**Product:** a ten-inch FPV quadcopter that carries cargo

**Who needs it**
- Field crews who fly small loads to places that are slow or unsafe to reach on foot. Racing craft can't lift the load, and large cargo drones don't fit in a car boot.

**Flight targets**
- Working payload 2.5 kg; structure good for 3.5 kg.
- With 2.5 kg aboard, short bursts of thrust of at least 1.8 times the take-off weight.
- At most 1.4 kg without battery and cargo.
- Within 660 × 660 mm, propellers turning.

**Must fit**
- Six-cell packs, 22.2 V nominal, up to 1.7 kg, with XT90 or XT60 plugs. Crews own both: one large pack or two smaller ones.
- Cargo carriers with four M3 screws on a 30.5 mm square, standing 4 to 7 mm into the aircraft's flat belly face.
- Flight electronics on the standard 30.5 mm square.
- A 19 mm analogue camera with M2 side holes.
- Dual-band control radio and 5.8 GHz video, with SMA antennas.

**In use**
- Dry weather, outdoors, from firm ground. Without cargo it stands with its belly face clear.
- Camera adjustable from level to 30° up.
- The video antenna folds level for transport, without tools.
- USB connection and a look at the electronics without tools.
- Propellers changed in the field with one spanner.

**Business**
- 20,000 a year.
- Middle of the market: cost matters, but not ahead of payload.
- Processes and suppliers are open.

## Design

**1. What the rotors must lift**

At the brief's limits the take-off mass is 1.4 + 1.7 + 2.5 = 5.6 kg, or 13.7 N per rotor in hover. With 3.5 kg of cargo it is 6.6 kg and 16.2 N. A burst of 1.8 times the weight needs 24.7 N per rotor. I size for 29 N, an estimate to be tested on a thrust stand.

**2. Where the rotors stand**

The motors stand 312 mm apart lengthwise and 344 mm across. The 254 mm propellers then pass each other with 58 mm between tips and sweep 566 × 598 mm. A 312 mm square would be smaller, but would leave only 156 − 127 = 29 mm between the centre line and each disc. The wider stance leaves 45 mm, so less propeller shows beside the lens.

**3. Four arms between two plates**

- A one-piece frame needs a blank larger than 312 × 344 mm, and one broken arm scraps it. I use separate arms on a 3 mm bottom plate, with a 2.5 mm deck on 20 mm standoffs.
- Arms aimed at the centre would meet under the electronics and lift them by an arm's thickness. Mine run at 60° to the long axis, so their roots end fore and aft. The speed controller lies low between them.
- Each arm is 6 mm thick and 17 mm wide in its shank. The weakest section at a first bolt line is in the rear arm, 117 mm from the motor, where window and holes leave 11.4 mm of width: 29 × 117 / (11.4 × 6² / 6) = 50 MPa, against a yield strength of about 500 MPa; fatigue at the holes has to be worked out. Stiffness decides the thickness: a 4 mm shank would bend (6/4)³ = 3.4 times as far.
- Each arm is symmetrical about its middle plane, so one piece, turned over, serves both sides.

**4. Aluminium, not carbon laminate**

Carbon would save roughly 100 g. I choose 7075-T6 because it takes threads directly, can be pocketed to a 1 mm skin, and carries heat from the speed controller to the arms in the rotors' wash. By estimate the mass limit has room for it.

**5. Direct-drive motors**

| Per rotor | Thrust | Torque |
|---|---|---|
| Hover, 2.5 kg | 13.7 N | 0.20 N m |
| Hover, 3.5 kg | 16.2 N | 0.23 N m |
| Motor, rated | – | 0.25 N m |
| Motor, peak | 29 N | 0.42 N m |

Hover torque is scaled from the peak in proportion to thrust.

- The peak comes at 14,500 rpm. At 880 rpm/V that is 16.5 V of back-EMF, which leaves 5.7 V to drive current. A 650 rpm/V winding would need 22.3 V, more than the pack's nominal voltage.
- Thrust passes from the propeller nut into a 5 mm shaft, then through the screw and shim at its foot to the lower bearing, which bears on a shoulder in the motor base. An O-ring preloads both bearings.
- The propeller is held by one M5 flanged locknut.

**6. Battery current**

Four motors draw 4 × 17 = 68 A at rated torque and 4 × 35 = 140 A at their peak. One XT90 and two XT60 sockets stand in parallel on a 3.2 mm board with heavy copper. The XT90 is sold as a 90 A connector, so the speed controller allows 140 A for a second and then holds 90 A; whether the XT90 bears that second is still to be tested. An XT60 is sold for 60 A and can overheat and burn someone above that, so before release the power board needs current sensors and a signal lead from them, which the model still lacks, and the speed controller must hold each XT60 to 60 A. A pack alone on one then gives 29 × (60/140)^(2/3) = 16.5 N per rotor, enough to hover with 2.5 kg; what such a plug bears for a second has to be tested. There is no main fuse, because a blown one means a fall.

**7. Leads and heat**

- Two 8 AWG leads end in right-angled lugs, so none bends at a solder joint. At the power board each bare lug lies in its own cell of a flame-retardant tray, between the metal arm roots. A tie takes the pull. Ahead of it each lead lies in a bow of 20.5 mm radius, so the speed controller can float on its grommets.
- Two 4 mm gap pads, squeezed to 3.7 mm, take the switches' heat into the bottom plate.
- The video transmitter lies flat under the deck. Air enters at the front shoulders and leaves through slots in the bottom plate.
- The leads that run to the deck have a service turn, so it can be lifted before they are unplugged.

**8. Belly face and feet**

The cargo adapter sits midway between the rotors, so cargo centred on it doesn't upset the trim. Its headed inserts are 4 mm deep and the 3 mm plate behind has clearance holes, which gives 4 + 3 = 7 mm for a screw. The feet hold the face 2 mm off the ground. Taller feet would suit grass better, but would hang further below the arms.

**9. Camera and antennas**

- The camera hangs between two cheeks, each with a pivot hole and a curved slot that stops it at 0° and 35°.
- The two control antennas stand on the deck, 91 mm apart.
- The video antenna turns in a friction joint at the tail, from 10° forward of upright to level aft. Plug and antenna weigh 17.5 g; even with all of that at the tip, 198 mm out, they pull with 0.034 N m. The joint is set to about 0.2 N m, roughly 1 N at the tip.

**10. Covers and doors**

Shoulder covers are trapped between arms and deck by the standoffs, without screws of their own. Each side door has four clips: pull the lower two down with a fingernail and it swings out. Both doors have a port; the left one's faces the USB socket.

**How the pieces are made**

- Plates and arms: milled from 7075 sheet and anodised. Pockets are out of sight from above, with corners that suit the cutter.
- Clamp plates: stamped from 2 mm strip, with plain holes only.
- Covers, doors, cheeks, tail pieces, adapter and propellers: injection moulded in PA6-GF30. They need draft, and leaning faces where mould halves shut on each other. The tray uses the V0 grade.
- Socket frame and finger nuts: moulded in unfilled PA6, which stretches further. Lid: PC-ABS. Feet: TPU.
- Motor base and bell cap: turned and milled aluminium. Flux ring: turned and broached steel. Shaft: cold headed, hardened and ground.
- Battery pad: die-cut foam.
- Speed controller, flight controller and power board: FR4 circuit boards with soldered parts.
- Bought: stators, magnets, bearings, camera, radio, satellite receiver, transmitter, antennas, connectors, straps, standoffs and fasteners.

**Order of assembly**

1. Lay the arms on the bottom plate. Add clamp plates with the radio, bolts, nuts, standoffs and cargo adapter.
2. Build the motors and fit them; the motor screws also hold the feet.
3. Fit pads, tray and tail block, and press the video lead into the tray's slot.
4. Solder the battery leads to both boards on the bench and lower them in together. Tie the leads, solder the motor leads and add the flight controller.
5. Fit covers and nose.
6. Complete the deck separately, plug in its leads, lower it and drive 18 screws. Snap on the doors.
7. Add straps, antennas and, last, propellers.

**Check against the brief**

| Target | Verdict |
|---|---|
| 2.5 kg working, 3.5 kg structure | Hover torque is within the rating by calculation with 2.5 kg, 0.20 of 0.25 N m; with 3.5 kg, 0.23 is too close on an estimated thrust and has to be measured. Lift, arm fatigue and hard landings to be tested |
| Burst of 1.8 × weight | To be tested; estimate 4 × 29 / 55 = 2.1, for one second from the XT90. Two packs on XT60s, at 60 A each, give 29 × (120/140)^(2/3) = 26 N per rotor and 4 × 26 / 55 = 1.9 if they share evenly, less while one is fuller. A pack alone on an XT60 held to 60 A misses it: 4 × 16.5 / 55 = 1.2, unless the plug proves to bear more for a second |
| 1.4 kg empty | Estimate 1.15 to 1.3 kg, without the power board's missing parts; to be weighed with them |
| 660 × 660 mm | Met: 566 × 598 mm; 582 mm long with the antenna folded |
| Packs and plugs | Not met yet: the plugs fit, but the power board lacks its switches and current sensors; hold of a 1.7 kg pack to be tested. A pack has 143 mm between lid and socket frame; the crews' pack lengths must be asked for, and longer ones need a shorter lid, with the satellite receiver and its cable hole further forward, as the lid already reaches the deck's nose |
| Cargo screws 4 to 7 mm | Met: 4 mm of thread, 4 + 3 = 7 mm of depth |
| 30.5 mm electronics, 19 mm camera, SMA | Met: M3 screws on a 30.5 mm square, cheeks 19 mm apart with M2 screws, three SMA sockets |
| Belly clear on firm ground | 2 mm with the feet unloaded; their sag under a full pack to be tested |
| Camera level to 30° | Met: 0 to 35° |
| Antenna folds level by hand | Travel met; friction to be tested |
| USB and bay without tools | Met by design: the port passes a 12.35 × 6.5 mm plug grip, and the doors unclip by hand; clip force to be tested |
| One spanner for propellers | Met: 8 mm, with the rotor held by hand |
| Dry weather | Met by design; motors and bay are not sealed |
| 20,000 a year | Processes chosen for it; capacity to be confirmed |
| Mid-market cost | Not costed; needs quotes before release |

One miss stays open: after the first second the 90 A limit cuts thrust. Power rises with thrust to the 1.5, so about 29 × (90/140)^(2/3) = 22 N per rotor remains, 1.6 times the weight, or 1.2 times with a pack alone on an XT60. The buyer has yet to say whether one second is burst enough; otherwise larger propellers, with motors to match, are needed to reach 1.8 times within 90 A. The buyer must also agree that a lone pack has an XT90 plug, unless the XT60 proves to bear more for a second: even ideal ten-inch rotors take 1.4 kW to lift 1.8 times the weight, and 60 A at 22.2 V gives 1.3 kW.

Trade-offs I accept:
- Cargo thicker than 2 mm carries the parked aircraft instead of its feet.
- Changing a motor means lifting the deck and soldering three leads.
- There is no power switch; the pilot disarms or unplugs.

One I don't accept: two packs in parallel must be charged alike, or the fuller one can set the other on fire, and a socket left empty is live. Before release each socket must get a transistor switch, not drawn yet, that blocks reverse current, so that no pack can charge another and empty pins are dead; the power board is full and has to grow outward, toward the rear shoulders, to hold them. The switches' heat, what a failed one does in flight, and where the motors' braking energy then goes have to be worked out.

design.py (build123d, millimetres) builds the pieces and their assembly, and ends with product, the parts list, where each made piece names the folder of its shop programs. Its other words: bodies: what moves as one, the first standing still; joins: how the copies of a body hold; joints: a tree, each at 0 in the pose drawn; holds_by: the pair that keeps a setting, or hand, or load; flexible: thin and springy; stops: copies that meet at the end of a range; cables: drawn only; order: each copy with the way it comes from, and how far; show: about six seconds of the product at work; in_place: wound, tied or threaded where it sits; carries: the load of its use; yearly: how many are made in a year; spec: the ratings, loads, sizes and flows of such a product; drives: what moves each axis; tools: tool points with their payload; balances: it walks, flies, swims or balances. Part 1 of 3:

FILE: design.py
"""Ten-inch FPV quadcopter. The nose points to -x, the aircraft's left is -y."""
import functools
import math

from build123d import *


# Rotor layout
MOTOR_X, MOTOR_Y, ARM_ANGLE = 156, 172, 60
FRONT, REAR, RIGHT, LEFT = -1, 1, 1, -1

ADAPTER_T, BOTTOM_T, ARM_T, STANDOFF_L, DECK_T, PAD_T = 4, 3, 6, 20, 2.5, 6
CLAMP_T, Z_CARGO = 2, 2  # the feet hold the cargo face clear of the ground
Z_BOTTOM = Z_CARGO + ADAPTER_T
Z_FLOOR = Z_BOTTOM + BOTTOM_T
Z_ARM = Z_FLOOR + ARM_T
Z_CEILING = Z_ARM + STANDOFF_L
Z_DECK = Z_CEILING + DECK_T

# Holes and mouldings
M3_HOLE, M25_HOLE, M2_HOLE, SMA_HOLE = 3.2, 2.7, 2.2, 6.5
NUT_H, THIN_NUT_H = 2.4, 1.5  # M3
WALL, DRAFT, SEAM, SNUG = 1.5, 0.75, 0.4, 0.1
SHUT_OFF = 3.5  # the lean of the faces on which a mould's halves shut
STANDOFF_D = 5
SKIN, RIM, POCKET_R = 1, 3, 2.2  # the floor, the rim and the corners of a plate's pockets
KNURL_BITE = 0.08  # knurled brass is drawn plain, near the root of its knurl
STACK_PITCH = 30.5  # the standard square of flight stacks


def along(end, s, w, r=0):
    """A point of the right arm at that end: s inward from the motor, w across toward the waist, r its corner radius."""
    c, n = math.cos(math.radians(ARM_ANGLE)), math.sin(math.radians(ARM_ANGLE))
    return end * (MOTOR_X - s * c - w * n), MOTOR_Y - s * n + w * c, r


def beside(end, w, y, r=0):
    """The point at y of the line that runs w beside that arm's middle."""
    c, n = math.cos(math.radians(ARM_ANGLE)), math.sin(math.radians(ARM_ANGLE))
    return along(end, (MOTOR_Y + w * c - y) / n, w, r)


def both(points):
    """Each point on the right and on the left."""
    return [(p[0], side * p[1]) for p in points for side in (RIGHT, LEFT)]


def square(x, pitch=STACK_PITCH):
    return both([(x - pitch / 2, pitch / 2), (x + pitch / 2, pitch / 2)])


def whole(half):
    """The right half of an outline, from the tail to the nose, with its mirror image."""
    return [*half, *[(p[0], -p[1], *p[2:]) for p in reversed(half)]]


# Arms
ARM_HALF, ARM_FLARE, LOBE_R, LOBE_NOTCH = 8.5, 28, 5.3, 6
MOTOR_PCD, MOTOR_OPENING = 19, 8  # four M3 on the standard 19 mm circle
FRONT_HALF, FRONT_TIP, FRONT_TIP_HALF, FRONT_EDGE = 12.5, 102, 10.8, -111
REAR_HALF, REAR_TIP, REAR_TIP_HALF, REAR_FULL, REAR_SEAM = 15, 105, 11, 109.5, 143.5
TAIL, WAIST, FLANK, DOOR_END = 90.5, 30, 23.5, 24.5
NOSE_ROOT, NOSE_NECK, CHEEK_SEAM = (FRONT_EDGE, 34), (-123, 16), (-115.4, 27.4)
ROOT_GAP, TRAY_GAP = 7, 10.5  # half the gap between two arm roots, and half their notch for the lead tray

# Screws and standoffs
FRONT_TIP_POSTS = [along(FRONT, 109.5, w)[:2] for w in (-8, 8)]
FRONT_ROOT_POSTS = [(-110.3, 27), (-70.5, 25)]
REAR_TIP_POSTS = [along(REAR, 117, w)[:2] for w in (-10, 10)]
REAR_SEAM_POST, TAIL_POST, WAIST_POST = along(REAR, 139, 10.5)[:2], (86, 17), (15, 25)
REAR_POSTS = [*REAR_TIP_POSTS, REAR_SEAM_POST, TAIL_POST]
CLAMP_BOLTS = [(-105, 16), (-89, 16)]
POWER_X = 75
POWER_BOLTS = [(POWER_X - 9, 15), (POWER_X, 32)]  # they clamp the rear arms and carry the power board
STACK_X, VTX_X, RADIO_X = -40.5, 35.5, -97
RADIO_SCREWS, ACCESS_HOLE = [(RADIO_X + k * 7, 0) for k in (-1, 1)], 6.5  # reached through the bottom plate
LID_SCREWS, LID_THREAD = [(-117.5, 14.5), (-87.5, 14.5)], 2.5  # tapped in the deck
ADAPTER_SCREWS = both([(16, 8.5), (-16, 8.5)])  # tapped in the bottom plate
FLANK_PEGS = [(36, 19.6), along(REAR, 156, 11)[:2]]
TRAY_PEGS = both([(65.5, 6)])
PEG_D, CARGO_HOLE = 2.9, 3.4
MAST, SOCKET_TURN = (-81, 45.7), 112  # the deck sockets' tails point toward the radio

# Deck and straps
STRAP_X, STRAP_W, STRAP_T, STRAP_Y = (-29.7, 25.7), 20, 1.2, 31.2
EAR, EAR_HALF, STRAP_SLOT = 35.8, 13.5, (22, 2.4)
DECK_CHAMFER = 0.5  # on both faces, round the outline and the straps' slots
PAD_FRONT, PAD_REAR, PAD_HALF, PAD_CORNER = -73, 62, 21.8, 7
GPS_X, GPS_CABLE_HOLE, PLUG_HOLE = -105, (-88, 0), 8  # the hole passes a six-way JST SH plug

# Shoulder caps: distance from the motor, height, half width of the top
CAP_END, CAP_END_HALF, CAP_TOP = 73.5, 5.5, Z_DECK - 0.1
CAP_ROWS = {
    FRONT: [(70, 20.6, 5.3), (82, 25.3, 5.8), (85, 26.9, 6), (88, 29.4, 6.3), (95.5, CAP_TOP, 7.3), (FRONT_TIP, CAP_TOP, 8.8)],
    REAR: [(70, 21.1, 5.3), (86, 25.3, 5.8), (90, 26.8, 6.4), (94, 29.3, 7.3), (102.5, CAP_TOP, 9.8), (108, CAP_TOP, 12.6)],
}
CAP_ROOF, GROOVE_DEPTH, GROOVE_START, GROOVE_END, GROOVE_HALF = 2.6, 0.9, 76, {FRONT: 93, REAR: 100}, (3, 4)
LEAD_D, LEAD_PITCH = 2.2, 2.3
INTAKE = [(40.5, 17.7, 3), (60, 17.7, 2.5), (62, 23.5, 3), (57.5, 27.2, 4), (40.5, 31.4, 3)]
PANEL_DEPTH, PANEL_TOP = 0.6, 31.4
SHUT_LAND, SHUT_BEVEL = 0.4, 30  # the parting crosses each wall's end at a slant, from that far behind its face; inside it the end is bevelled
GATE_X, GATE_W, GATE_DEEP, GATE_ROOM = {FRONT: -108, REAR: 87.6}, 1.8, 1.2, 0.5  # each cover is gated on the inner end of its top flange; the tail block is set back from there
TAIL_HALF, TAIL_PAD, TAIL_SQUEEZE = 22, (7.4, 8), 0.08  # the deck squeezes the tail block between two pairs of pads

# Side doors. Each has two clips under the bottom plate and two under the deck, and a key in the plate's edge
DOOR_IN, DOOR_TABS, DOOR_TOP_CLIPS, DOOR_KEY_X, DOOR_KEY = WAIST - WALL, (-45, -5), (-50, -15), -25, (6, 2)
CLIP_W, CLIP_T, CLIP_HEAD, CLIP_BARB, CLIP_CATCH, CLIP_SLOT = 6, 1.2, 11, 0.7, 19.5, (14, 2.4)

# Camera, 19 mm wide with M2 side holes
CAMERA_PIVOT, CAMERA_TILT, CAMERA_RANGE = (-128.5, 20.5), 25, (0, 35)
CAMERA_W, CAMERA_DEPTH, CAMERA_CLAMP = 19, 12, 6.5
CHEEK_IN, CHEEK_SEAT, CHEEK_SKIN = CAMERA_W / 2, 12, 2.8
CHEEK_TAB, CHEEK_SLOT, CHEEK_TABS = (6, 2), (7.6, 2.4), (-129, -121.5)  # in the deck and in the bottom plate
CHEEK_SCREW, CHEEK_PILOT = (-119.2, 15.2), (2.3, 7.5)  # a tapping screw from below draws each cheek onto the bottom plate

# Antenna pivot
PIVOT, PIVOT_LEAN, PIVOT_RANGE = (101, 35.6), 30, (-40, 60)
DISC_R, KNUCKLE_HALF, LUG_HALF, LUG_R, BRIDGE, BRIDGE_FRONT = 10, 8, 2.7, 6.5, 6.8, 3
NECK_OFFSET, NECK_TOP, NECK_AF, SOCKET_SEAT = 9, 17.4, 10.5, 9.5
HEAD_SEAT, NUT_SEAT, HORN_Y, COAX_D, COAX_Z = 5, 4.4, 1.2, 1.4, 20.5
PIVOT_WASHER, NECK_CHAMFER, SHOULDER_R = (M3_HOLE, 7, 0.5), 0.8, 5
COAX_HOLE = 4.4  # passes a straight MMCX plug

# SMA connectors, 1/4-36 thread
SMA_D, SMA_PITCH, SMA_AF, PLUG_L, PLUG_THREAD, STEM_D = 6.35, 0.706, 8, 8.5, 5, 5
Z_PLUG, S_PLUG = Z_DECK + 3, NECK_TOP + 5
SMA_WASHER, SMA_FLAT = (6.5, 10.2, 0.5), 6  # the standard D-shaped panel hole keeps a jack from turning
GRIP_D, GRIP_FLUTES, GRIP_PRESS = 15, 16, 0.08
PLUG_COLLAR, FERRULE = 1.5, (4, 15)  # the coupling nut is round at its mouth; the plug's ferrule stands inside the mast
DIPOLE_Z, DIPOLE_REACH, DIPOLE_LONG, DIPOLE_SHORT, ELBOW_HALF = 186.5, 30, 272, 150, 2.9
CRIMP_AF, CRIMP_TOP = 6, 19  # the hexagon of the video antenna's crimp shows through its sleeve

# Motor 2814, heights above the arm
BELL_D, BELL_FOOT, RING_TOP, BELL_TOP, PROP_SEAT, SHAFT_TOP = 34, 9, 26.8, 28.5, 31.5, 46.5
STATOR_D, STATOR_H, STATOR_Z, SLOTS, POLES = 28, 14, 9.5, 12, 14
BASE_LOBE_R, BASE_LOBE_H, BASE_HUB_D, TUBE_D, TUBE_TOP = 3.2, 5.5, 15, 13, 24.4
BEARING_ID, BEARING_OD, BEARING_W, BEARING_LAND = 5, 11, 5, 9.6  # 685 ZZ
BEARING_Z, BEARING_SEAT = (2.5, TUBE_TOP - BEARING_W), BEARING_OD - 0.01  # seat N7
MAGNET, AIR_GAP, BOND = (1.5, 5, STATOR_H), 0.25, 0.03
RING_BORE, RING_SEAT, RING_PRESS, CAP_BORE, SHAFT_PRESS = 31, 32, 0.07, 6, 0.03  # the cap's bore clears the propeller's thread
COLLAR_D, COLLAR_T, SHAFT_TAP, SHAFT_DRILL = 7.5, 1.1, 6, 8
SHAFT_STEP, SHAFT_THREAD, SHAFT_BLANK = 36, 37.2, 4.48  # the M5 thread is rolled on a blank of its pitch diameter
PRELOAD_CORD, PRELOAD_GAP = 1.5, 1.1  # an O-ring under the collar takes up the stack's tolerance and preloads both bearings
SHAFT_CENTRE, SHAFT_CROWN = 1.6, 1.5
SEAT_D, SPOKES, SPOKE_W, VENT_R, VENT_CORNER = 13, 3, 6, (7, 14.7), 2.2
FOOT_T, FOOT_HUB_R, FOOT_BUSH_D, KEY_HOLE = 1.5, 7, 4.5, 2.8
FOOT_ROOT, FOOT_TIP, FOOT_WALL = (1, 5.6), (4, 2.5), 1.6  # distance inward from the motor's axis, and radius

# Propeller 10 x 4.5: radius, trailing edge (across, up), leading edge (across, up), thickness
HUB_D, HUB_H, HUB_BORE, BLADE_EDGE = 16.5, 7, 5.05, 0.6
PROP_NUT_H, PROP_NUT_FLANGE = 7.1, 11.8  # DIN 6926 M5
BLADE = [
    (4, -7, 3, 7, 4, 5.4),  # the root flares into the hub
    (12, -4.7, 0.8, 6.8, 6, 3.2), (20, -5.8, -1, 9.2, 8.2, 2.9), (30, -9.3, -3, 10.9, 8.9, 2.6),
    (42, -12.6, -2.5, 12.1, 8.2, 2.4), (55, -12.9, -1.4, 12.7, 7.3, 2.2), (70, -11.5, -0.3, 12.6, 5.9, 2), (85, -9.4, 0.3, 11.7, 4.7, 1.8),
    (100, -6.8, 0.5, 10.2, 3.5, 1.5), (111, -4.6, 0.5, 8.8, 2.7, 1.3), (119, -2.9, 0.5, 7.5, 2.1, 1.1), (124, -1.8, 0.5, 5.5, 1.6, 1), (127, -0.8, 0.6, 2, 1, 0.9),
]
# Rotors: end, side, sense seen from above, angle of the blades, angle of a spoke
ROTORS = {
    "front right": (FRONT, RIGHT, -1, 30, 10), "front left": (FRONT, LEFT, 1, -30, 10),
    "rear left": (REAR, LEFT, -1, 30, 85), "rear right": (REAR, RIGHT, 1, -30, 85),
}

# Boards
BOARD_T, GROMMET_HOLE, GROMMET_D, GROMMET_LIP = 1.6, 4, 6, 2.2
Z_ESC = Z_FLOOR + THIN_NUT_H + GROMMET_LIP
Z_FC = Z_ESC + BOARD_T + 2 * GROMMET_LIP
ESC_FRONT, ESC_REAR, ESC_HALF, ESC_TAB, FC_HALF, BOARD_CORNER = -22.5, 37.5, 27, (64, 21), (20, 21), 2
ESC_FRONT_PADS, ESC_REAR_PADS, ESC_PAD_IN, BATTERY_PAD = (2.9, 8.7, 22.3), (11.4, 17.2, 23), 2.1, (58, 6.5)
ESC_PLUG, USB_X, PHASE_HOLE, BATTERY_HOLE, PLUG_OUT = (23, -2), -2, 1.8, 4.5, 2
FC_PLUGS = {"esc": -5.5, "video": 6.5, "radio": -6, "gps": 4.5, "camera": 0}
GAP_PAD, GAP_PAD_X = (13, 52), {FRONT: -53.5, REAR: -13}  # under the two rows of switches
TAB_PAD, TAB_PAD_X = (8, 40), 16.5  # under the tab, where the battery leads end
POWER_FRONT, POWER_REAR, POWER_HALF, POWER_T, POWER_PAD, SPACER_L = -16, 7, 36, 3.2, (-10.5, 5.5), 2
Z_POWER = Z_ARM + CLAMP_T + NUT_H + SPACER_L
BATTERY_LEAD_D, CAPACITOR, CAPACITOR_X, CAPACITOR_LEGS, CAPACITOR_HOLE = 6.3, (16, 16), 43.5, (7.5, 0.8), 1
# Battery sockets: length, width, pin pitch, pin, tail
XT60, XT90, XT_H, XT60_Y = (15.7, 8.2, 7.2, 3.5, 4.2), (20.9, 10.2, 11, 4.5, 5), 15.7, 18.4
BEZEL, BEZEL_H, BEZEL_OPENING = (15.4, 58), 2.8, (12.8, 55.2)
VTX_HALF, VTX_H, RADIO, GPS = 18.5, 10.5, (24, 22, 7), (18, 18, 6)

# Battery leads, their lugs, and the tray that insulates and holds them
LUG_D, LUG_L, LUG_BORE, LUG_AXIS, LUG_COLLAR, LUG_PIN, LUG_PROUD = 6.1, 9, (4.5, 8), 3.75, 5.4, 4.2, 0.6
LUG_TURN, LEAD_BEND = 30, 20.5  # the lugs on the speed controller point outward, so that each lead lies in a bow
LUG_X, LEAD_Y, Z_LEAD = POWER_X + POWER_PAD[0], POWER_PAD[1], Z_POWER - LUG_AXIS
Z_TRAY = Z_LEAD - BATTERY_LEAD_D / 2
TRAY_FRONT, TRAY_WALLS, TRAY_SKIRT, TRAY_REAR, TRAY_HALF = 50, 55.6, 61.5, LUG_X + LUG_L / 2 + 2 * SNUG + WALL, TRAY_GAP - 2 * SNUG
COAX_SLOT, COAX_RUN, COAX_BEND = 1.2, 19.5, 4.6  # the slot's width at its foot, the lead's height in it, and the radius round the board's edge
TIE_X, TIE_W, TIE_T, TIE_HEAD = 53, 2.5, 1, (4.7, 3.6, 5)


# ---------------------------------------------------------------- outlines and drafted bodies

def corners(points):
    """For each corner (x, y, radius) of an outline: its point, its radius, the ways in and out, and the angle that it turns."""
    at = [Vector(p[0], p[1]) for p in points]
    for k, p in enumerate(points):
        come, go = (at[k] - at[k - 1]).normalized(), (at[(k + 1) % len(at)] - at[k]).normalized()
        yield at[k], p[2] if len(p) > 2 else 0, come, go, math.atan2(come.cross(go).Z, come.dot(go))


def outline(points):
    """The face inside corners (x, y) or (x, y, radius), looking up."""
    bends = []
    for at, r, come, go, turn in corners(points):
        leg = r * math.tan(abs(turn) / 2)
        crown = at + (go - come).normalized() * (r / math.cos(turn / 2) - r) if r else None
        bends.append((at - come * leg, crown, at + go * leg))
    edges = []
    for (a, crown, b), (c, _, _) in zip(bends, bends[1:] + bends[:1]):
        if crown is not None:
            edges.append(Edge.make_three_point_arc(a, crown, b))
        edges.append(Edge.make_line(b, c))
    face = Face(Wire(edges))
    return face if face.normal_at().Z > 0 else -face


def inset(points, by):
    """The outline with its edges moved inward: one distance, or one for the edge that leaves each corner."""
    by = list(by) if isinstance(by, (list, tuple)) else [by] * len(points)
    rows = list(corners(points))
    hand, moved = math.copysign(1, sum(row[4] for row in rows)), []
    for k, (at, r, come, go, turn) in enumerate(rows):
        p = at + (go * by[k - 1] - come * by[k]) * (hand / math.sin(turn))
        moved.append((p.X, p.Y, r and max(r - math.copysign(1, hand * turn) * by[k], 0.3)))
    return moved


def drafted(points, z0, z1, angle=DRAFT, on=Plane.XY):
    """The outline at z0, narrowing by that angle on its way to z1."""
    ends = ((z0, points), (z1, inset(points, abs(z1 - z0) * math.tan(math.radians(angle)))))
    return Solid.make_loft([on.offset(z) * outline(p).outer_wire() for z, p in ends], ruled=True)


def shut_off_lean(high):
    return high * math.tan(math.radians(SHUT_OFF))


def prism(points, z0, z1, on=Plane.XY):
    return Solid.extrude(on.offset(z0) * outline(points), on.z_dir * (z1 - z0))


def oblong(x0, y0, x1, y1, r=0):
    return [(x0, y0, r), (x1, y0, r), (x1, y1, r), (x0, y1, r)]


def level(z):
    return Plane.XY.offset(z)


def arm_plane(end, s=0):
    """X runs inward along the right arm, from s."""
    return Plane(origin=along(end, s, 0)[:2], x_dir=Vector(along(end, 1, 0)[:2]) - Vector(along(end, 0, 0)[:2]), z_dir=(0, 0, 1))


def other_hand(part):
    with BuildPart() as mirrored:
        add(part.mirror(Plane.XZ))
    return mirrored.part


def turned(profile):
    """A body of revolution about z, from corners (radius, z)."""
    return Solid.revolve(Plane.XZ * outline(profile), 360, Axis.Z)


UP, DOWN = (Align.CENTER, Align.CENTER, Align.MIN), (Align.CENTER, Align.CENTER, Align.MAX)
SIDE = Plane(origin=(0, 0, 0), x_dir=(1, 0, 0), z_dir=(0, -1, 0))  # seen from the left: x, z and depth toward -y


# ---------------------------------------------------------------- plates and arms

def ear(x):
    return [(x + EAR_HALF + 5, WAIST, 3), (x + EAR_HALF, EAR, 3), (x - EAR_HALF, EAR, 3), (x - EAR_HALF - 4, WAIST, 3)]


TAIL_CORNER = (TAIL, MOTOR_Y - (MOTOR_X - TAIL) * math.tan(math.radians(ARM_ANGLE)) - REAR_HALF / math.cos(math.radians(ARM_ANGLE)), 6)
REAR_SHOULDER = [TAIL_CORNER, along(REAR, REAR_FULL, -REAR_HALF, 4), along(REAR, REAR_TIP, -REAR_TIP_HALF, 4), along(REAR, REAR_TIP, REAR_TIP_HALF, 4), along(REAR, REAR_FULL, REAR_HALF, 4)]
FRONT_BEND, FRONT_KNEE = (FRONT_EDGE, 70, 15), along(FRONT, 108.5, FRONT_HALF, 10)
DECK_OUTLINE = whole([
    *REAR_SHOULDER, beside(REAR, REAR_HALF, WAIST, 10), *ear(STRAP_X[1]), *ear(STRAP_X[0]), (-52, WAIST, 5), beside(FRONT, FRONT_HALF, 39, 10), FRONT_KNEE,
    along(FRONT, FRONT_TIP + 0.2, FRONT_TIP_HALF), along(FRONT, FRONT_TIP + 0.2, -FRONT_TIP_HALF), FRONT_BEND, (*NOSE_ROOT, 4), (*NOSE_NECK, 3), (-133, 15, 2), (-139.5, 8, 1),
    (-137.3, 4, 3),  # clears the lens at full tilt
])


def rounded(points, r=POCKET_R):
    return [(p[0], p[1], r) for p in points]


def pockets(middle, sides):
    """The faces of a plate's pockets: those that lie across its middle, from their right halves, and those that come in pairs."""
    plans = [*map(whole, middle), *[[(p[0], side * p[1]) for p in plan] for plan in sides for side in (RIGHT, LEFT)]]
    return [outline(rounded(plan)) for plan in plans]


def on_arm(end, points):
    return [along(end, s, w) for s, w in points]


# Pockets under the deck
DECK_POCKETS = (
    [[(-115.5, 6.5), (-134, 6.5)], [(-94.5, 22.5), (-76, 22.5), (-76, 30), (-105, 30), (-105, 22.5), (-112.5, 22.5)], [(65.5, 28), (56.5, 28)]],
    [oblong(-81, RIM / 2, -34, CLIP_CATCH), oblong(-34 + RIM, RIM / 2, 14.5, CLIP_CATCH), oblong(21, VTX_HALF + 1, 53.5, WAIST - RIM - 1),
     [(FRONT_EDGE + RIM, 33), (-69, 33), (-69, 39.5), (-87.5, 39.5), (-87.5, 52), beside(FRONT, FRONT_HALF - RIM, 52), along(FRONT, 114.5, FRONT_HALF - RIM), (FRONT_EDGE + RIM, 67.5)],
     [*on_arm(REAR, [(122, -12), (122, 12), (134, 12), (134, 6), (144, 6), (144, 12)]), beside(REAR, 12, 31.5), beside(REAR, -12, 31.5)]],
)


def jack_hole(play=0):
    """The D-shaped hole of an SMA jack, with its flat toward the tail; play makes it smaller."""
    with BuildSketch() as hole:
        Circle((SMA_HOLE - play) / 2)
        with Locations((SMA_FLAT - SMA_HOLE / 2 - play / 2, 0)):
            Rectangle(2, SMA_HOLE, align=(Align.MIN, Align.CENTER), mode=Mode.SUBTRACT)
        fillet([v for v in hole.vertices() if v.X > 0], 1.2)
    return hole.sketch


def deck_blank():
    """The deck's outline with the straps' slots: all the edges that a strap or a hand bears on."""
    with BuildSketch() as blank:
        add(outline(DECK_OUTLINE))
        with Locations(both([(x, STRAP_Y) for x in STRAP_X])):
            SlotOverall(*STRAP_SLOT, mode=Mode.SUBTRACT)
    return blank.sketch


def make_deck():
    blank, jack = deck_blank(), jack_hole()
    with BuildPart() as deck:
        extrude(blank, DECK_T, dir=(0, 0, 1))
        chamfer([e for face in deck.faces().filter_by(Axis.Z) for e in face.edges()], DECK_CHAMFER)
        with BuildSketch():
            with Locations(both([*FRONT_TIP_POSTS, *FRONT_ROOT_POSTS, *REAR_POSTS, WAIST_POST]), square(STACK_X), square(VTX_X)):
                Circle(M3_HOLE / 2)
            with Locations(both(LID_SCREWS)):
                Circle(LID_THREAD / 2)
            with Locations([Location((MAST[0], side * MAST[1]), -side * SOCKET_TURN) for side in (RIGHT, LEFT)]):
                add(jack)
            with Locations(GPS_CABLE_HOLE):
                Circle(PLUG_HOLE / 2)
            with Locations((POWER_X, 0)):
                RectangleRounded(*BEZEL_OPENING, 1.5)
            with Locations(both([(CHEEK_TABS[0], CHEEK_IN + CHEEK_TAB[1] / 2)])):
                SlotOverall(*CHEEK_SLOT)
        extrude(amount=DECK_T, mode=Mode.SUBTRACT)
        extrude(pockets(*DECK_POCKETS), DECK_T - SKIN, dir=(0, 0, 1), mode=Mode.SUBTRACT)
    return deck.part


FLANK_LINE = [(55, FLANK, 6), beside(REAR, REAR_HALF, 36, 8)]


# Pockets in the bottom plate's top, and windows where the arms lie on it
FLOOR_POCKETS = ([[(-112, 7), (-125, 7)], [(-62, 20), (-84, 20)], [(-20.5, 10.5), (-30.5, 10.5), (-30.5, 14.5), (-46, 14.5)], [(11.5, 14.5), (-5.5, 14.5)], [(61, 14.5), (20.5, 14.5)], [(81.5, 27), (70.5, 27)]], [])
FLOOR_WINDOWS = ([], [oblong(-105, 22, -76, 30), on_arm(REAR, [(109, -5.5), (109, 5.5), (156, 5.5), (156, -11.5), (122, -11.5), (122, -5.5)])])


def make_bottom_plate():
    edge, key = DOOR_IN - SNUG, (DOOR_KEY[0] + SNUG) / 2
    notch = [along(REAR, REAR_SEAM - 7, REAR_HALF), along(REAR, REAR_SEAM - 7, REAR_HALF - 2, 1.8), along(REAR, REAR_SEAM, REAR_HALF - 2, 1.8), along(REAR, REAR_SEAM, REAR_HALF)]
    keyway = [(DOOR_KEY_X + key, edge, 0.5), (DOOR_KEY_X + key, edge - 4, 1.8), (DOOR_KEY_X - key, edge - 4, 1.8), (DOOR_KEY_X - key, edge, 0.5)]
    half = [*REAR_SHOULDER, *notch, *FLANK_LINE[::-1], (DOOR_END - 2, FLANK, 1.8), (DOOR_END - 2, edge, 1), *keyway, (-61, edge, 2), (-65, 33, 3), (FRONT_EDGE - 0.7, 33, 3), (*NOSE_NECK, 3), (-128, 14, 2)]
    with BuildPart() as plate:
        with BuildSketch():
            add(outline(whole(half)))
            add(pockets(*FLOOR_WINDOWS), mode=Mode.SUBTRACT)
            with Locations(both([*FRONT_ROOT_POSTS, *REAR_POSTS, WAIST_POST, *CLAMP_BOLTS, *POWER_BOLTS, *FLANK_PEGS, CHEEK_SCREW]), square(STACK_X), TRAY_PEGS):
                Circle(M3_HOLE / 2, mode=Mode.SUBTRACT)
            with Locations(ADAPTER_SCREWS):
                Circle(1.5, mode=Mode.SUBTRACT)
            with Locations(square(0)):  # they clear the tips of the cargo's screws
                Circle(CARGO_HOLE / 2, mode=Mode.SUBTRACT)
            with Locations(RADIO_SCREWS):
                Circle(ACCESS_HOLE / 2, mode=Mode.SUBTRACT)
            with Locations(both([(CHEEK_TABS[1], CHEEK_IN + CHEEK_TAB[1] / 2)])):
                SlotOverall(*CHEEK_SLOT, mode=Mode.SUBTRACT)
            with Locations(both([(x, CLIP_CATCH - CLIP_SLOT[1] / 2) for x in DOOR_TABS])):
                SlotOverall(*CLIP_SLOT, mode=Mode.SUBTRACT)
            with Locations((STACK_X + 7, 0), (VTX_X + 5, 0)):  # the cooling air leaves here
                with GridLocations(0, 7, 1, 3):
                    SlotOverall(21, 4, mode=Mode.SUBTRACT)
        extrude(amount=BOTTOM_T)
        extrude([level(SKIN) * face for face in pockets(*FLOOR_POCKETS)], BOTTOM_T - SKIN, dir=(0, 0, 1), mode=Mode.SUBTRACT)
    return plate.part


def lobed(lobe_r, hub_r, notch_r):
    """Four lobes round the motor screws, blended to a hub."""
    with BuildSketch() as lobes:
        with PolarLocations(MOTOR_PCD / 2, 4, 45):
            Circle(lobe_r)
        Circle(hub_r)
        offset(amount=notch_r)
        offset(amount=-notch_r)
    return lobes.sketch


def arm(end, root, holes, windows, web=0):
    """An arm about its middle plane: the same piece, turned over, serves the left side. With a web, its windows are pockets from both faces."""
    a = MOTOR_PCD / 2 * math.sqrt(0.5)
    lean = math.atan2(a + LOBE_R - ARM_HALF, ARM_FLARE - a)
    s, w = a + LOBE_R * math.sin(lean), a + LOBE_R * math.cos(lean)
    shank = [along(end, ARM_FLARE, ARM_HALF, 40), along(end, s, w), along(end, a, a), along(end, a, -a), along(end, s, -w), along(end, ARM_FLARE, -ARM_HALF, 40)]
    pad = arm_plane(end).location * lobed(LOBE_R, MOTOR_PCD / 2 - 1, LOBE_NOTCH)
    with BuildPart() as part:
        with BuildSketch():
            add(outline([*shank, *root]))
            add(pad)
            with Locations(arm_plane(end).location):
                Circle(MOTOR_OPENING / 2, mode=Mode.SUBTRACT)
                with PolarLocations(MOTOR_PCD / 2, 4, 45):
                    Circle(M3_HOLE / 2, mode=Mode.SUBTRACT)
            with Locations(holes):
                Circle(M3_HOLE / 2, mode=Mode.SUBTRACT)
        extrude(amount=ARM_T / 2, both=True)
        add([prism(rounded(window, 3), side * web / 2, side * ARM_T / 2) for window in windows for side in (1, -1)], mode=Mode.SUBTRACT)
    return part.part


FRONT_OUTER = [along(FRONT, 92, -ARM_HALF, 30), FRONT_BEND, (*NOSE_ROOT, 4), CHEEK_SEAM]
FRONT_INNER = [FRONT_KNEE, along(FRONT, 90, ARM_HALF, 30)]
REAR_OUTER = [along(REAR, 87, -ARM_HALF, 30), along(REAR, REAR_FULL, -REAR_HALF, 15), TAIL_CORNER]
REAR_INNER = [along(REAR, REAR_FULL, REAR_HALF, 15), along(REAR, 87, ARM_HALF, 30)]


def make_front_arm():
    root = [(-113.8, 25, 3), (-110, ROOT_GAP, 3), (-84, ROOT_GAP, 4), (-64.5, 21, 4), (-64.5, 27, 3), beside(FRONT, FRONT_HALF, 32, 2)]
    window = [(-103, 21.5), (-77, 21.5), beside(FRONT, 4.5, 36), along(FRONT, 116, 4.5), (-103, 68.5)]  # it leaves two rails of 8 mm; its web is the shoulder's floor
    return arm(FRONT, [*FRONT_OUTER, *root, *FRONT_INNER], [*FRONT_TIP_POSTS, *FRONT_ROOT_POSTS, *CLAMP_BOLTS], [window], SKIN)


def make_rear_arm():
    root = [(TAIL, ROOT_GAP, 3), (TRAY_REAR + 4, ROOT_GAP, 2), (TRAY_REAR + 0.5, TRAY_GAP, 2), (62, TRAY_GAP, 3), (62, 19, 3), beside(REAR, 7, 27, 5), along(REAR, 149, 7, 3), along(REAR, REAR_SEAM, 12, 2)]
    windows = [on_arm(REAR, [(106, -5.5), (106, 5.5), (140, 5.5), (154, -1), (154, -7.5), (124, -7.5)]), oblong(71, 14, 81, 26)]
    return arm(REAR, [*REAR_OUTER, *root, along(REAR, REAR_SEAM, REAR_HALF), *REAR_INNER], [*REAR_POSTS, *POWER_BOLTS], windows)


NUT_LAND = POWER_BOLTS[0][1] - TRAY_GAP  # from a nut's middle to the edge


def clamp_plan(end):
    """A clamp plate's outline and its holes, as (diameter, places). The lead tray stands between the rear one's two lobes."""
    if end == FRONT:
        return oblong(RADIO_X - 13, -21, RADIO_X + 13, 21, 4), [(M3_HOLE, [*both(CLAMP_BOLTS), *RADIO_SCREWS])]
    (x0, y0), (x1, y1), a = *POWER_BOLTS, NUT_LAND
    return whole([(x1 + a, y1 + a, 4), (x1 - a, y1 + a, 4), (x1 - a, y0 + a, 2), (x0 - a, y0 + a, 4), (x0 - a, y0 - a, 4), (TRAY_REAR + SEAM, y0 - a, 1)]), [(M3_HOLE, both(POWER_BOLTS))]


def flat_piece(points, holes, thick):
    with BuildPart() as part:
        with BuildSketch():
            add(outline(points))
            for d, places in holes:
                with Locations(places):
                    Circle(d / 2, mode=Mode.SUBTRACT)
        extrude(amount=thick)
    return part.part


def make_front_clamp_plate():
    """Ties the front arms' roots together and carries the radio"""
    return flat_piece(*clamp_plan(FRONT), CLAMP_T)


def make_rear_clamp_plate():
    """Ties the rear arms' roots together"""
    return flat_piece(*clamp_plan(REAR), CLAMP_T)


PAD_OUTLINE = whole([(PAD_REAR, PAD_HALF - PAD_CORNER, 4), (PAD_REAR - PAD_CORNER, PAD_HALF, 4), (PAD_FRONT + PAD_CORNER, PAD_HALF, 4), (PAD_FRONT, PAD_HALF - PAD_CORNER, 4)])
PAD_HOLE, PAD_HOLES = 6.2, [*square(STACK_X), *square(VTX_X)[:2]]
PAD_SLOTS = [((x, y), (x - 5, y - math.copysign(5, y))) for x, y in square(VTX_X)[2:]]


def make_battery_pad():
    with BuildPart() as pad:
        with BuildSketch():
            add(outline(PAD_OUTLINE))
            with Locations(PAD_HOLES):
                Circle(PAD_HOLE / 2, mode=Mode.SUBTRACT)
            for start, end in PAD_SLOTS:
                SlotCenterPoint((Vector(start) + Vector(end)) / 2, end, PAD_HOLE, mode=Mode.SUBTRACT)
        extrude(amount=PAD_T)
    return pad.part


# ---------------------------------------------------------------- shoulder covers, for the right side

def cap_nose(end):
    return [along(end, CAP_END + 2.5, ARM_HALF), along(end, CAP_END, CAP_END_HALF), along(end, CAP_END, -CAP_END_HALF), along(end, CAP_END + 2.5, -ARM_HALF)]


# Each plan ends with the edges that stay open toward the body.
SHOULDER_PLAN = {
    FRONT: [beside(FRONT, FRONT_HALF, WAIST + SEAM), *FRONT_INNER, *cap_nose(FRONT), *FRONT_OUTER, (-112, 22), (-104, 22), (-100, WAIST + SEAM)],
    REAR: [along(REAR, REAR_SEAM, REAR_HALF), *REAR_INNER, *cap_nose(REAR), *REAR_OUTER, (TAIL, TAIL_HALF + SEAM), (86, TAIL_HALF + SEAM), along(REAR, REAR_SEAM, -6)],
}
SHOULDER_POSTS = {FRONT: [*FRONT_TIP_POSTS, FRONT_ROOT_POSTS[0]], REAR: [*REAR_TIP_POSTS, REAR_SEAM_POST]}
SHOULDER_OPEN = {FRONT: 4, REAR: 3}
SHOULDER_SKYLIGHT = {
    FRONT: [along(FRONT, 116, -7, 3), along(FRONT, 116, 8.5, 3), beside(FRONT, 8.5, 15), (-103, 15), (-103, 33, 3), (-107, 37, 3), (-107, 62, 3)],
    REAR: [along(REAR, 123, -11, 3), along(REAR, 123, 11, 3), along(REAR, 132, 11, 3), along(REAR, 135, 5, 3), along(REAR, 170, 5), (80, 15), (86.5, 18), (86.5, 30, 3)],
}


def above_cap(end, drop=0):
    """All that lies over the sloping cap and its two bevels."""
    sections = []
    for s, z, a in CAP_ROWS[end]:
        z, plane = z - drop, arm_plane(end, s)
        sections.append(Wire.make_polygon([plane.from_local_coords((0, w, h)) for w, h in ((-20, 60), (-20, z + a - 20), (-a, z), (a, z), (20, z + a - 20), (20, 60))]))
    return Solid.make_loft(sections, ruled=True)


def cap_groove(end):
    """The bevelled groove down the cap's slope, with its corners cut off."""
    rows, first, last, sections = CAP_ROWS[end], GROOVE_START, GROOVE_END[end], []
    for s in (first, first + 1.1, first + 1.9, *[row[0] for row in rows if first + 2 < row[0] < last - 2], last - 1.4, last - 0.7, last):
        z = next(z0 + (z1 - z0) * (s - s0) / (s1 - s0) for (s0, z0, _), (s1, z1, _) in zip(rows, rows[1:]) if s <= s1)
        corner = max(first + 1.9 - s, s - last + 1.4, 0) * 0.7
        half, deep = GROOVE_HALF[0] + (GROOVE_HALF[1] - GROOVE_HALF[0]) * (s - first) / (last - first) - corner, GROOVE_DEPTH if first < s < last else -0.1
        sections.append(Wire.make_polygon([arm_plane(end, s).from_local_coords((0, w, h)) for w, h in ((-half - 1, z + 1), (deep - half, z - deep), (half - deep, z - deep), (half + 1, z + 1))]))
    return Solid.make_loft(sections, ruled=True)


@functools.cache
def shoulder_room(end):
    """The hollow under a shoulder cover, with the notch for the motor leads and the holes for the standoffs"""
    plan, shut = SHOULDER_PLAN[end], len(SHOULDER_PLAN[end]) - SHOULDER_OPEN[end]
    cap, inside = above_cap(end, CAP_ROOF), inset(plan, [WALL] * shut + [-2] * SHOULDER_OPEN[end])
    with BuildPart() as room:
        add(drafted(inside, Z_ARM, Z_CEILING - WALL))
        add(cap, mode=Mode.SUBTRACT)
        add(drafted([along(end, s, w) for s, w, _ in oblong(CAP_END - 1, -3.8, CAP_END + 4, 3.8)], Z_ARM, Z_ARM + 2.8, 5))
        with Locations([(*p, Z_ARM) for p in SHOULDER_POSTS[end]]):
            Cone(STANDOFF_D / 2 + 3 * SNUG, STANDOFF_D / 2 + SNUG, STANDOFF_L, align=UP)
        add(prism(SHOULDER_SKYLIGHT[end], Z_CEILING - WALL, Z_CEILING) & drafted(inside, Z_ARM, Z_CEILING))
    return room.part


def wall_end_bevels(end):
    """The core forms the inner part of both walls' ends, so that it shuts on the cavity at a slant"""
    plan, shut, high = SHOULDER_PLAN[end], len(SHOULDER_PLAN[end]) - SHOULDER_OPEN[end], STANDOFF_L - WALL
    lean, draft = shut_off_lean(high), high * math.tan(math.radians(DRAFT))
    foot, head = (inset(plan, [SHUT_LAND + a] * shut + [b] * SHOULDER_OPEN[end]) for a, b in ((0, 0), (lean, draft)))
    bevels = []
    for k, way in ((0, -1), (shut, 1)):
        start, corner = Vector(foot[k][:2]), Vector(plan[k][:2])
        across = (Vector(plan[k + way][:2]) - corner).normalized()
        slant = across.rotate(Axis.Z, math.copysign(SHUT_BEVEL, across.cross(Vector(plan[k - way][:2]) - corner).Z))
        wedge = [start - slant * WALL, start + slant * 2 * WALL, start + across * 2 * WALL]
        bevels.append(Solid.extrude(level(Z_ARM) * outline([(p.X, p.Y) for p in wedge]), Vector(*head[k][:2], high) - start))
    return bevels


def intake():
    """The bevelled air window in the front wall."""
    return drafted(inset(INTAKE, -0.8), -0.8, 2.2, 45, Plane.YZ.offset(FRONT_EDGE))


REAR_WALL = Plane(origin=along(REAR, 0, REAR_HALF)[:2], x_dir=arm_plane(REAR).x_dir, z_dir=arm_plane(REAR).y_dir)


def wall_panel(s0, s1, z0):
    """A bevelled recess in the wall of a rear shoulder that faces the waist."""
    points = [(s0, z0, 1), (s1 - 3, z0, 1), (s1, z0 + 3, 1), (s1, PANEL_TOP, 1), (s0 + 3, PANEL_TOP, 1), (s0, PANEL_TOP - 3, 1)]
    up = math.copysign(1, REAR_WALL.y_dir.Z)
    return drafted(inset([(s, z * up, r) for s, z, r in points], -0.3), -0.2, PANEL_DEPTH + 0.15, 55, REAR_WALL)


def shoulder_relief(end):
    return intake() if end == FRONT else wall_panel(113.5, 135, 17.5)


@functools.cache
def shoulder_cover(end):
    rows, room, relief, groove, bevels = CAP_ROWS[end], shoulder_room(end), shoulder_relief(end), cap_groove(end), wall_end_bevels(end)
    with BuildPart() as cover:
        add(drafted(SHOULDER_PLAN[end], Z_ARM, Z_DECK + 1))
        add(above_cap(end), mode=Mode.SUBTRACT)
        add(prism([along(end, s, w) for s, w, _ in oblong(rows[-1][0] - 0.01, -70, 220, 70)], Z_CEILING, Z_DECK + 2), mode=Mode.SUBTRACT)
        if end == REAR:  # the lip wraps round the deck's corners
            add(prism(inset([*REAR_SHOULDER, (60, 30)], -0.2), Z_CEILING, Z_DECK + 2), mode=Mode.SUBTRACT)
        add(groove, mode=Mode.SUBTRACT)
        add(room, mode=Mode.SUBTRACT)
        add(relief, mode=Mode.SUBTRACT)
        add(bevels, mode=Mode.SUBTRACT)
        if end == REAR:  # the gate's pad
            add(prism(oblong(GATE_X[end] - GATE_W / 2, TAIL_HALF + SEAM, GATE_X[end] + GATE_W / 2, TAIL_HALF + WALL), Z_CEILING - WALL, Z_CEILING))
    return cover.part


def make_right_front_cover():
    return shoulder_cover(FRONT)


def make_left_front_cover():
    return other_hand(shoulder_cover(FRONT))


def make_right_rear_cover():
    return shoulder_cover(REAR)


def make_left_rear_cover():
    return other_hand(shoulder_cover(REAR))


# ---------------------------------------------------------------- flank covers and side doors

FLANK_WALL = 2


def flank_panel():
    return wall_panel(146.8, 161, 12.6)


@functools.cache
def make_right_flank_cover():
    plan = [(DOOR_END + SEAM, FLANK), *FLANK_LINE, along(REAR, REAR_SEAM + SEAM, REAR_HALF), along(REAR, REAR_SEAM + SEAM, 9), (66, 15), (DOOR_END + SEAM, 15)]
    panel = flank_panel()
    with BuildPart() as cover:
        add(drafted(plan, Z_FLOOR, Z_CEILING - SNUG, 0.6))
        add(drafted(inset(plan, [FLANK_WALL] * 3 + [-2] * 4), Z_FLOOR, Z_CEILING, -0.6), mode=Mode.SUBTRACT)
        with BuildSketch(level(Z_FLOOR)):  # two toes with pegs
            for peg, turn in zip(FLANK_PEGS, (90, 90 + ARM_ANGLE)):
                with Locations(Location(peg, turn)):
                    Circle(2.7)
                    Rectangle(2.8, 5.4, align=(Align.MIN, Align.CENTER))
        extrude(amount=WALL)
        with Locations([(*peg, Z_FLOOR) for peg in FLANK_PEGS]):
            Cone(PEG_D / 2 - 0.1, PEG_D / 2, BOTTOM_T - 0.5, align=DOWN)
        add(panel, mode=Mode.SUBTRACT)
    return cover.part


def make_left_flank_cover():
    return other_hand(make_right_flank_cover())


DOOR_FRONT, DOOR_FOOT, DOOR_TOP, DOOR_TOP_TAB, DOOR_TAB_HALF = -59.5, 7, Z_CEILING - 2 * SNUG, -2, 7.3
GRIP_TOP, GRIP_OUT, DOOR_RELIEF, DOOR_LINE = 13.5, 2.3, 0.3, (0.6, 0.2)
DOOR_FIELD, DOOR_PANEL = (-58, 14, 22.8, 32.5), (-32.5, 16, 19.5, 27)
# The port passes the standard 12.35 x 6.5 grip of a USB-C plug.
DOOR_PORT = [(-54.5, 15.5, 0.8), (-36, 15.5, 0.8), (-36, 25.5, 0.8), (-49, 25.5, 0.8), (-49, 21.3, 0.8), (-54.5, 21.3, 0.8)]
DOOR_BEZEL = [(-58.5, 13, 0.5), (-33.8, 13, 0.5), (-33.8, 27.8, 2), (-51.2, 27.8, 3), (-51.2, 23.6, 1), (-58.5, 23.6, 0.5)]
DOOR_CLIPS = [*[(x, Z_BOTTOM, True) for x in DOOR_TABS], *[(x, Z_CEILING, False) for x in DOOR_TOP_CLIPS]]
CLIP_TAPER = shut_off_lean(DOOR_IN - CLIP_CATCH + SNUG)  # each arm's sides lean with the blades that form its barbs


def clip_barbs(x, foot):
    """Where a clip's barbs stand along x: at the door's foot on the wings of a T, so that the mould reaches them past the stem."""
    stem = CLIP_W / 2 + CLIP_TAPER
    spans = [(-CLIP_HEAD / 2, -stem), (stem, CLIP_HEAD / 2)] if foot else [(-CLIP_W / 2, CLIP_W / 2)]
    return [(x + a, x + b) for a, b in spans]


def clip_blades(x, z, foot):
    """The ways from the outside to the backs of a clip's barbs"""
    low = z - 2 if foot else DOOR_TOP
    return [drafted(oblong(x0, low, x1, z + CLIP_BARB), CLIP_CATCH - SNUG, WAIST + GRIP_OUT, -SHUT_OFF, SIDE) for x0, x1 in clip_barbs(x, foot)]

def door_clip(x, z, foot):
    """An arm under a plate's face at z. Its barb leads in at 25 to 28 degrees and holds by a square ledge; it bends by 1.3 % under about 10 N"""
    narrow, wide = CLIP_W / 2, CLIP_W / 2 + CLIP_TAPER
    root, tip, base, half = (z - SNUG, z - 2 * SNUG, narrow, wide) if foot else (z - 2 * SNUG, z - SNUG, wide, narrow)  # each face is drafted toward the half of the mould that forms it
    low, catch, ramp, spans = root - CLIP_T, CLIP_CATCH - SNUG, 2, clip_barbs(x, foot)
    sections = ((DOOR_IN, oblong(x - base, low, x + base, root)), (catch, oblong(x - half, low + SNUG, x + half, tip)))
    with BuildPart() as clip:
        add(prism(oblong(x - CLIP_W / 2, low, x + CLIP_W / 2, max(root, DOOR_FOOT)), DOOR_IN, WAIST, SIDE))
        add(Solid.make_loft([SIDE.offset(y) * outline(section).outer_wire() for y, section in sections], ruled=True))
        add(prism(oblong(spans[0][0], low + SNUG, spans[-1][1], tip), catch, catch - ramp, SIDE))
        for x0, x1 in spans:
            add(prism([(-catch, tip), (-catch, z + CLIP_BARB), (0.3 - catch, z + CLIP_BARB), (ramp - catch, tip)], x0, x1, Plane.YZ))
    return clip.part


def door_lines():
    """The hatched panel in its frame of lines and dashes, and the row of dashes over it."""
    (x0, z0, x1, z1), wide = DOOR_PANEL, DOOR_LINE[0]
    with BuildSketch() as lines:
        with Locations(((x0 + x1) / 2, (z0 + z1) / 2)):
            with GridLocations(3, 0, 21, 1):
                Rectangle(20, wide, -45)
            Rectangle(x1 - x0 - 2.4, z1 - z0 - 2.4, mode=Mode.INTERSECT)
        Polygon((x0, z0 - wide / 2), (x1 + wide / 2, z0 - wide / 2), (x1 + wide / 2, z1), (x1 - wide / 2, z1), (x1 - wide / 2, z0 + wide / 2), (x0, z0 + wide / 2), align=None)
        with Locations((x0, (z0 + z1) / 2)):
            with GridLocations(0, 3.4, 1, 3):
                Rectangle(wide, 1.8)
        with Locations(((x0 + x1) / 2, z1)):
            with GridLocations(4, 0, 13, 1):
                Rectangle(2.4, wide)
        with Locations((-17, 29.4)):
            with GridLocations(4, 0, 19, 1):
                Rectangle(2.4, 1)
    return lines.sketch


@functools.cache
def make_left_door():
    """It snaps on from the side. With its two lower clips pulled down by a fingernail it swings out by its grips, which unhooks the upper two."""
    clips, lines = [door_clip(*clip) for clip in DOOR_CLIPS], door_lines()
    field = drafted(oblong(*DOOR_FIELD, 1), WAIST, WAIST - DOOR_RELIEF, 65, SIDE) - drafted(DOOR_BEZEL, WAIST - DOOR_RELIEF, WAIST, 30, SIDE)
    grip = [(-WAIST, DOOR_FOOT), (-WAIST - GRIP_OUT, DOOR_FOOT + 0.4), (-WAIST - GRIP_OUT, GRIP_TOP - 2), (-WAIST, GRIP_TOP)]
    with BuildPart() as door:
        add(prism([(DOOR_FRONT, DOOR_FOOT, 1), (DOOR_END, DOOR_FOOT, 1), (DOOR_END, DOOR_TOP), (DOOR_FRONT, DOOR_TOP)], DOOR_IN, WAIST, SIDE))
        # the return wall toward the flank cover, the ledge on the bottom plate, and the key
        add(drafted(oblong(DOOR_END - 1.8, Z_FLOOR + SNUG, DOOR_END, DOOR_TOP), DOOR_IN, FLANK - FLANK_WALL, 1, SIDE))
        add(prism(oblong(DOOR_FRONT + 1, Z_FLOOR, WAIST_POST[0] - 4, Z_FLOOR + 1.2), DOOR_IN - 1.8, DOOR_IN, SIDE))
        a, b = DOOR_KEY[0] / 2, DOOR_KEY[1] - DOOR_IN
        add(prism([(DOOR_KEY_X + x, y) for x, y in ((-a, -DOOR_IN), (a, -DOOR_IN), (a, b - 0.6), (a - 0.6, b), (0.6 - a, b), (-a, b - 0.6))], DOOR_FOOT + 0.8, Z_FLOOR))
        for x in DOOR_TABS:
            add(prism(grip, x - DOOR_TAB_HALF, x + DOOR_TAB_HALF, Plane.YZ) & drafted(oblong(x - DOOR_TAB_HALF, DOOR_FOOT, x + DOOR_TAB_HALF, GRIP_TOP, 1), WAIST, WAIST + GRIP_OUT, 8, SIDE))
        add([blade for x in DOOR_TABS for blade in clip_blades(x, Z_BOTTOM, True)], mode=Mode.SUBTRACT)
        add(clips)
        add(field, mode=Mode.SUBTRACT)
        add(prism(oblong(DOOR_TOP_TAB - DOOR_TAB_HALF, Z_CEILING - 4, DOOR_TOP_TAB + DOOR_TAB_HALF, Z_DECK, 0.8), WAIST, WAIST + 2, SIDE))
        add(prism(oblong(DOOR_TOP_TAB - DOOR_TAB_HALF, Z_CEILING - 4, DOOR_TOP_TAB + DOOR_TAB_HALF, DOOR_TOP, 0.8), DOOR_IN, WAIST, SIDE))
        add(drafted(inset(DOOR_PORT, -1.1), WAIST, WAIST - DOOR_RELIEF - DOOR_LINE[1], 60, SIDE), mode=Mode.SUBTRACT)
        add(prism(DOOR_PORT, DOOR_IN, WAIST, SIDE), mode=Mode.SUBTRACT)
        extrude(SIDE.offset(WAIST - DOOR_RELIEF) * lines, DOOR_LINE[1], dir=(0, 1, 0), mode=Mode.SUBTRACT)
        with BuildSketch(SIDE.offset(WAIST + GRIP_OUT)):  # grip dimples
            with Locations([(x, 9.7) for x in DOOR_TABS]):
                with GridLocations(2.7, 0, 4, 1):
                    Circle(0.55)
        extrude(amount=-0.8, mode=Mode.SUBTRACT)
    return door.part


def make_right_door():
    return other_hand(make_left_door())


# ---------------------------------------------------------------- nose

CHEEK_TOP = Z_CEILING - 2 * SNUG
CHEEK_SHAPE = [(-148.7, CHEEK_TOP), (-153.9, 28.4), (-153, 18.6), (-143.4, 13.3), (-139, 13), (-135, Z_FLOOR + 0.6), (-126, Z_FLOOR), (CHEEK_SEAM[0] - SEAM, Z_FLOOR), (CHEEK_SEAM[0] - SEAM, CHEEK_TOP)]
# The outer facets, as ribs from the nose back; each rib runs (x, z, y) from below the cheek to above it.
CHEEK_RIBS = [
    [(-156, 7, 11), (-156, 18, 11.4), (-156, 27, 11.2), (-156, 37, 10.4)],
    [(-146, 7, 13), (-146, 15, 13.2), (-147.4, 30.2, 13), (-149.5, 37, 10.8)],
    [(-141, 7, 17), (-139.8, 17, 14.8), (-139.2, 22.7, 15), (-140, 37, 11.6)],
    [(-134, 7, 18.6), (-132.5, 13, 16.4), (-133.3, 23.6, 16.6), (-134.8, 37, 15.2)],
    [(-124, 7, 18.4), (-122.8, 13.2, 16.4), (-121.5, 19.6, 16.6), (-123.2, 37, 16)],
    [(-118.6, 7, 21.6), (-118.4, 14.4, 22.2), (-118.4, 26.9, 22.2), (-118.8, 37, 21)],
    [(-116.8, 7, 24.6), (-116.8, 11.7, 25.1), (-116.8, 30.6, 25.1), (-116.8, 37, 24.4)],
    [(-115, 7, 27.4), (-115, 8.7, 27.8), (-115, 34.9, 27.8), (-115, 37, 27.4)],
    [(-112, 7, 27.4), (-112, 8.7, 27.8), (-112, 34.9, 27.8), (-112, 37, 27.4)],  # behind the cheek, where its hollow runs out
]


def cheek_relief(sink=0):
    """The body behind the cheek's facets, on the left side; sink moves them inward."""
    top = [[Vector(x, sink - y, z) for x, z, y in rib] for rib in CHEEK_RIBS]
    facets = [f for a, b in zip(top, top[1:]) for k in range(3) for f in ((a[k], b[k], b[k + 1]), (a[k], b[k + 1], a[k + 1]))]
    rim = [*(rib[0] for rib in top[:-1]), *top[-1][:-1], *(rib[-1] for rib in top[:0:-1]), *top[0][:0:-1]]
    back = [Vector(p.X, 0, p.Z) for p in rim]
    facets += [(rim[k - 1], back[k - 1], back[k], rim[k]) for k in range(len(rim))] + [back]
    return Solid(Shell([Face(Wire.make_polygon(f)) for f in facets])).fix().clean()


def camera_screw(tilt):
    """Where the clamp screw stands at that tilt, as (x, z)."""
    return CAMERA_PIVOT[0] - CAMERA_CLAMP * math.sin(math.radians(tilt)), CAMERA_PIVOT[1] - CAMERA_CLAMP * math.cos(math.radians(tilt))


def camera_holes(d, play=0):
    """The pivot hole and the curved slot of a cheek."""
    low, high = CAMERA_RANGE[0] + play, CAMERA_RANGE[1] - play
    with BuildSketch() as holes:
        SlotArc(Edge.make_three_point_arc(camera_screw(low), camera_screw((low + high) / 2), camera_screw(high)), d)
        with Locations(CAMERA_PIVOT):
            Circle(d / 2)
    return holes.sketch


@functools.cache
def cheek_room():
    """The hollow of a cheek, open at the back, round the pad that the camera bears on"""
    x, z = CAMERA_PIVOT
    pocket = [*inset(CHEEK_SHAPE, 1.8)[:6], (-117.8, Z_FLOOR + 1.8), (-117.8, Z_FLOOR - 1), (-113, Z_FLOOR - 1), (-113, Z_CEILING + 1), (-124, Z_CEILING + 1), (-124, CHEEK_TOP - 1.8)]
    relief = cheek_relief(CHEEK_SKIN)
    with BuildPart() as room:
        add(drafted(pocket, CHEEK_IN, 29, SHUT_OFF, SIDE))
        add(relief, mode=Mode.INTERSECT)
        add(drafted([(x - 8, Z_FLOOR - 1), (x + 4, Z_FLOOR - 1), (x + 4, z + 4, 3), (x - 3, z + 4, 3), (x - 8, z - 5, 3)], CHEEK_IN, 20, -1, SIDE), mode=Mode.SUBTRACT)
        add(drafted(oblong(CHEEK_SCREW[0] - 2.8, Z_FLOOR - 2, -111, Z_FLOOR + CHEEK_PILOT[1] + 1.2, 1), CHEEK_SCREW[1] - 2.8, 29, -SHUT_OFF, SIDE), mode=Mode.SUBTRACT)  # the screw's boss
    return room.part


def cheek_pilot():
    return Solid.make_cylinder(CHEEK_PILOT[0] / 2, CHEEK_PILOT[1] + 1, Plane((CHEEK_SCREW[0], -CHEEK_SCREW[1], Z_FLOOR + CHEEK_PILOT[1]), z_dir=(0, 0, -1)))


@functools.cache
def make_left_cheek():
    relief, room = cheek_relief(), cheek_room()
    shanks, heads = camera_holes(M2_HOLE, math.degrees(0.1 / CAMERA_CLAMP)), camera_holes(4.2)
    with BuildPart() as cheek:
        add(drafted(CHEEK_SHAPE, CHEEK_IN, 29, 0.6, SIDE))
        add(relief, mode=Mode.INTERSECT)
        add(room, mode=Mode.SUBTRACT)
        for x, root, tip in ((CHEEK_TABS[0], CHEEK_TOP - 1, Z_DECK - 0.3), (CHEEK_TABS[1], Z_FLOOR + 1, Z_BOTTOM + 0.3)):  # tabs with a lead-in
            a, knee = CHEEK_TAB[0] / 2, tip + math.copysign(1, root - tip)
            add(prism([(x - a, root), (x + a, root), (x + a, knee), (x + a - 1, tip), (x - a + 1, tip), (x - a, knee)], CHEEK_IN, CHEEK_IN + CHEEK_TAB[1], SIDE))
        add(cheek_pilot(), mode=Mode.SUBTRACT)
        extrude(SIDE.offset(CHEEK_IN) * shanks, 3, mode=Mode.SUBTRACT)
        for face in heads.faces():
            add(Solid.extrude_taper(SIDE.offset(CHEEK_SEAT) * face, SIDE.z_dir * 9, -1), mode=Mode.SUBTRACT)
    return cheek.part


def make_right_cheek():
    return other_hand(make_left_cheek())


LID_PLAN = whole([(-75.5, 15), (-81.5, 21.5), (-118.5, 21.5), (-123.5, 15), (-133.3, 14.3), (-139.3, 7.3)])
LID_RIM, LID_SEAT = 3.2, 2.8
LID_WALL, LID_FILLET = 1.8, 1.2  # the hollow's corners are rounded, and its sides lean where the vents' pins shut on them
# Sections of the hump: x, height, half width at the top and at the rim
LID_ROWS = [(-140, 2.9, 7.5, 7.6), (-133.5, 5, 12.6, 14.6), (-127, 7.1, 11.4, 15.5), (-116, 10.6, 8.5, 15.7), (-97.3, 10.6, 8.5, 15.7), (-93.5, 7.7, 11.8, 15.7), (-81.5, 7.7, 11.8, 15.7), (-76, 3.6, 14.5, 15)]
LID_VENTS = [(x + 1.8 * k, y) for x, y, n in ((-107.6, 10.3, 4), (-110.3, 11.8, 5), (-111.2, 13.3, 4)) for k in range(n)]


def lid_hump(rows, sink=0, r=0, lean=0):
    eaves = LID_RIM - 0.6 - sink / 2
    return Solid.make_loft([Plane.YZ.offset(x) * outline([(sink - b - lean, -1), (b - sink + lean, -1), (b - sink, eaves, r), (a - sink / 2, h - sink, r), (sink / 2 - a, h - sink, r), (sink - b, eaves, r)]).outer_wire()
                            for x, h, a, b in rows], ruled=True)


@functools.cache
def lid_room():
    rows = [(-136.5, 3.9, 7.5, 9.8), (-131, 5.8, 10, 12.5), (-127, 7.1, 10, 13), (-116, 10.6, 8.5, 15), (-98, 10.6, 8.5, 15), (-94.2, 7.7, 11.5, 15), (-82.2, 7.7, 11.5, 15), (-78.5, 4.6, 12, 14)]
    with BuildPart() as room:
        add(lid_hump(rows, LID_WALL, LID_FILLET, shut_off_lean(LID_RIM)))
        add(prism([(rows[0][0], -1), *[(x, h - LID_WALL, LID_FILLET) for x, h, *_ in rows], (rows[-1][0], -1)], -20, 20, SIDE), mode=Mode.INTERSECT)
        with Locations([(*p, -1) for p in both(LID_SCREWS)]):
            Cone(4, 4.4, 12, align=UP, mode=Mode.SUBTRACT)
    return room.part
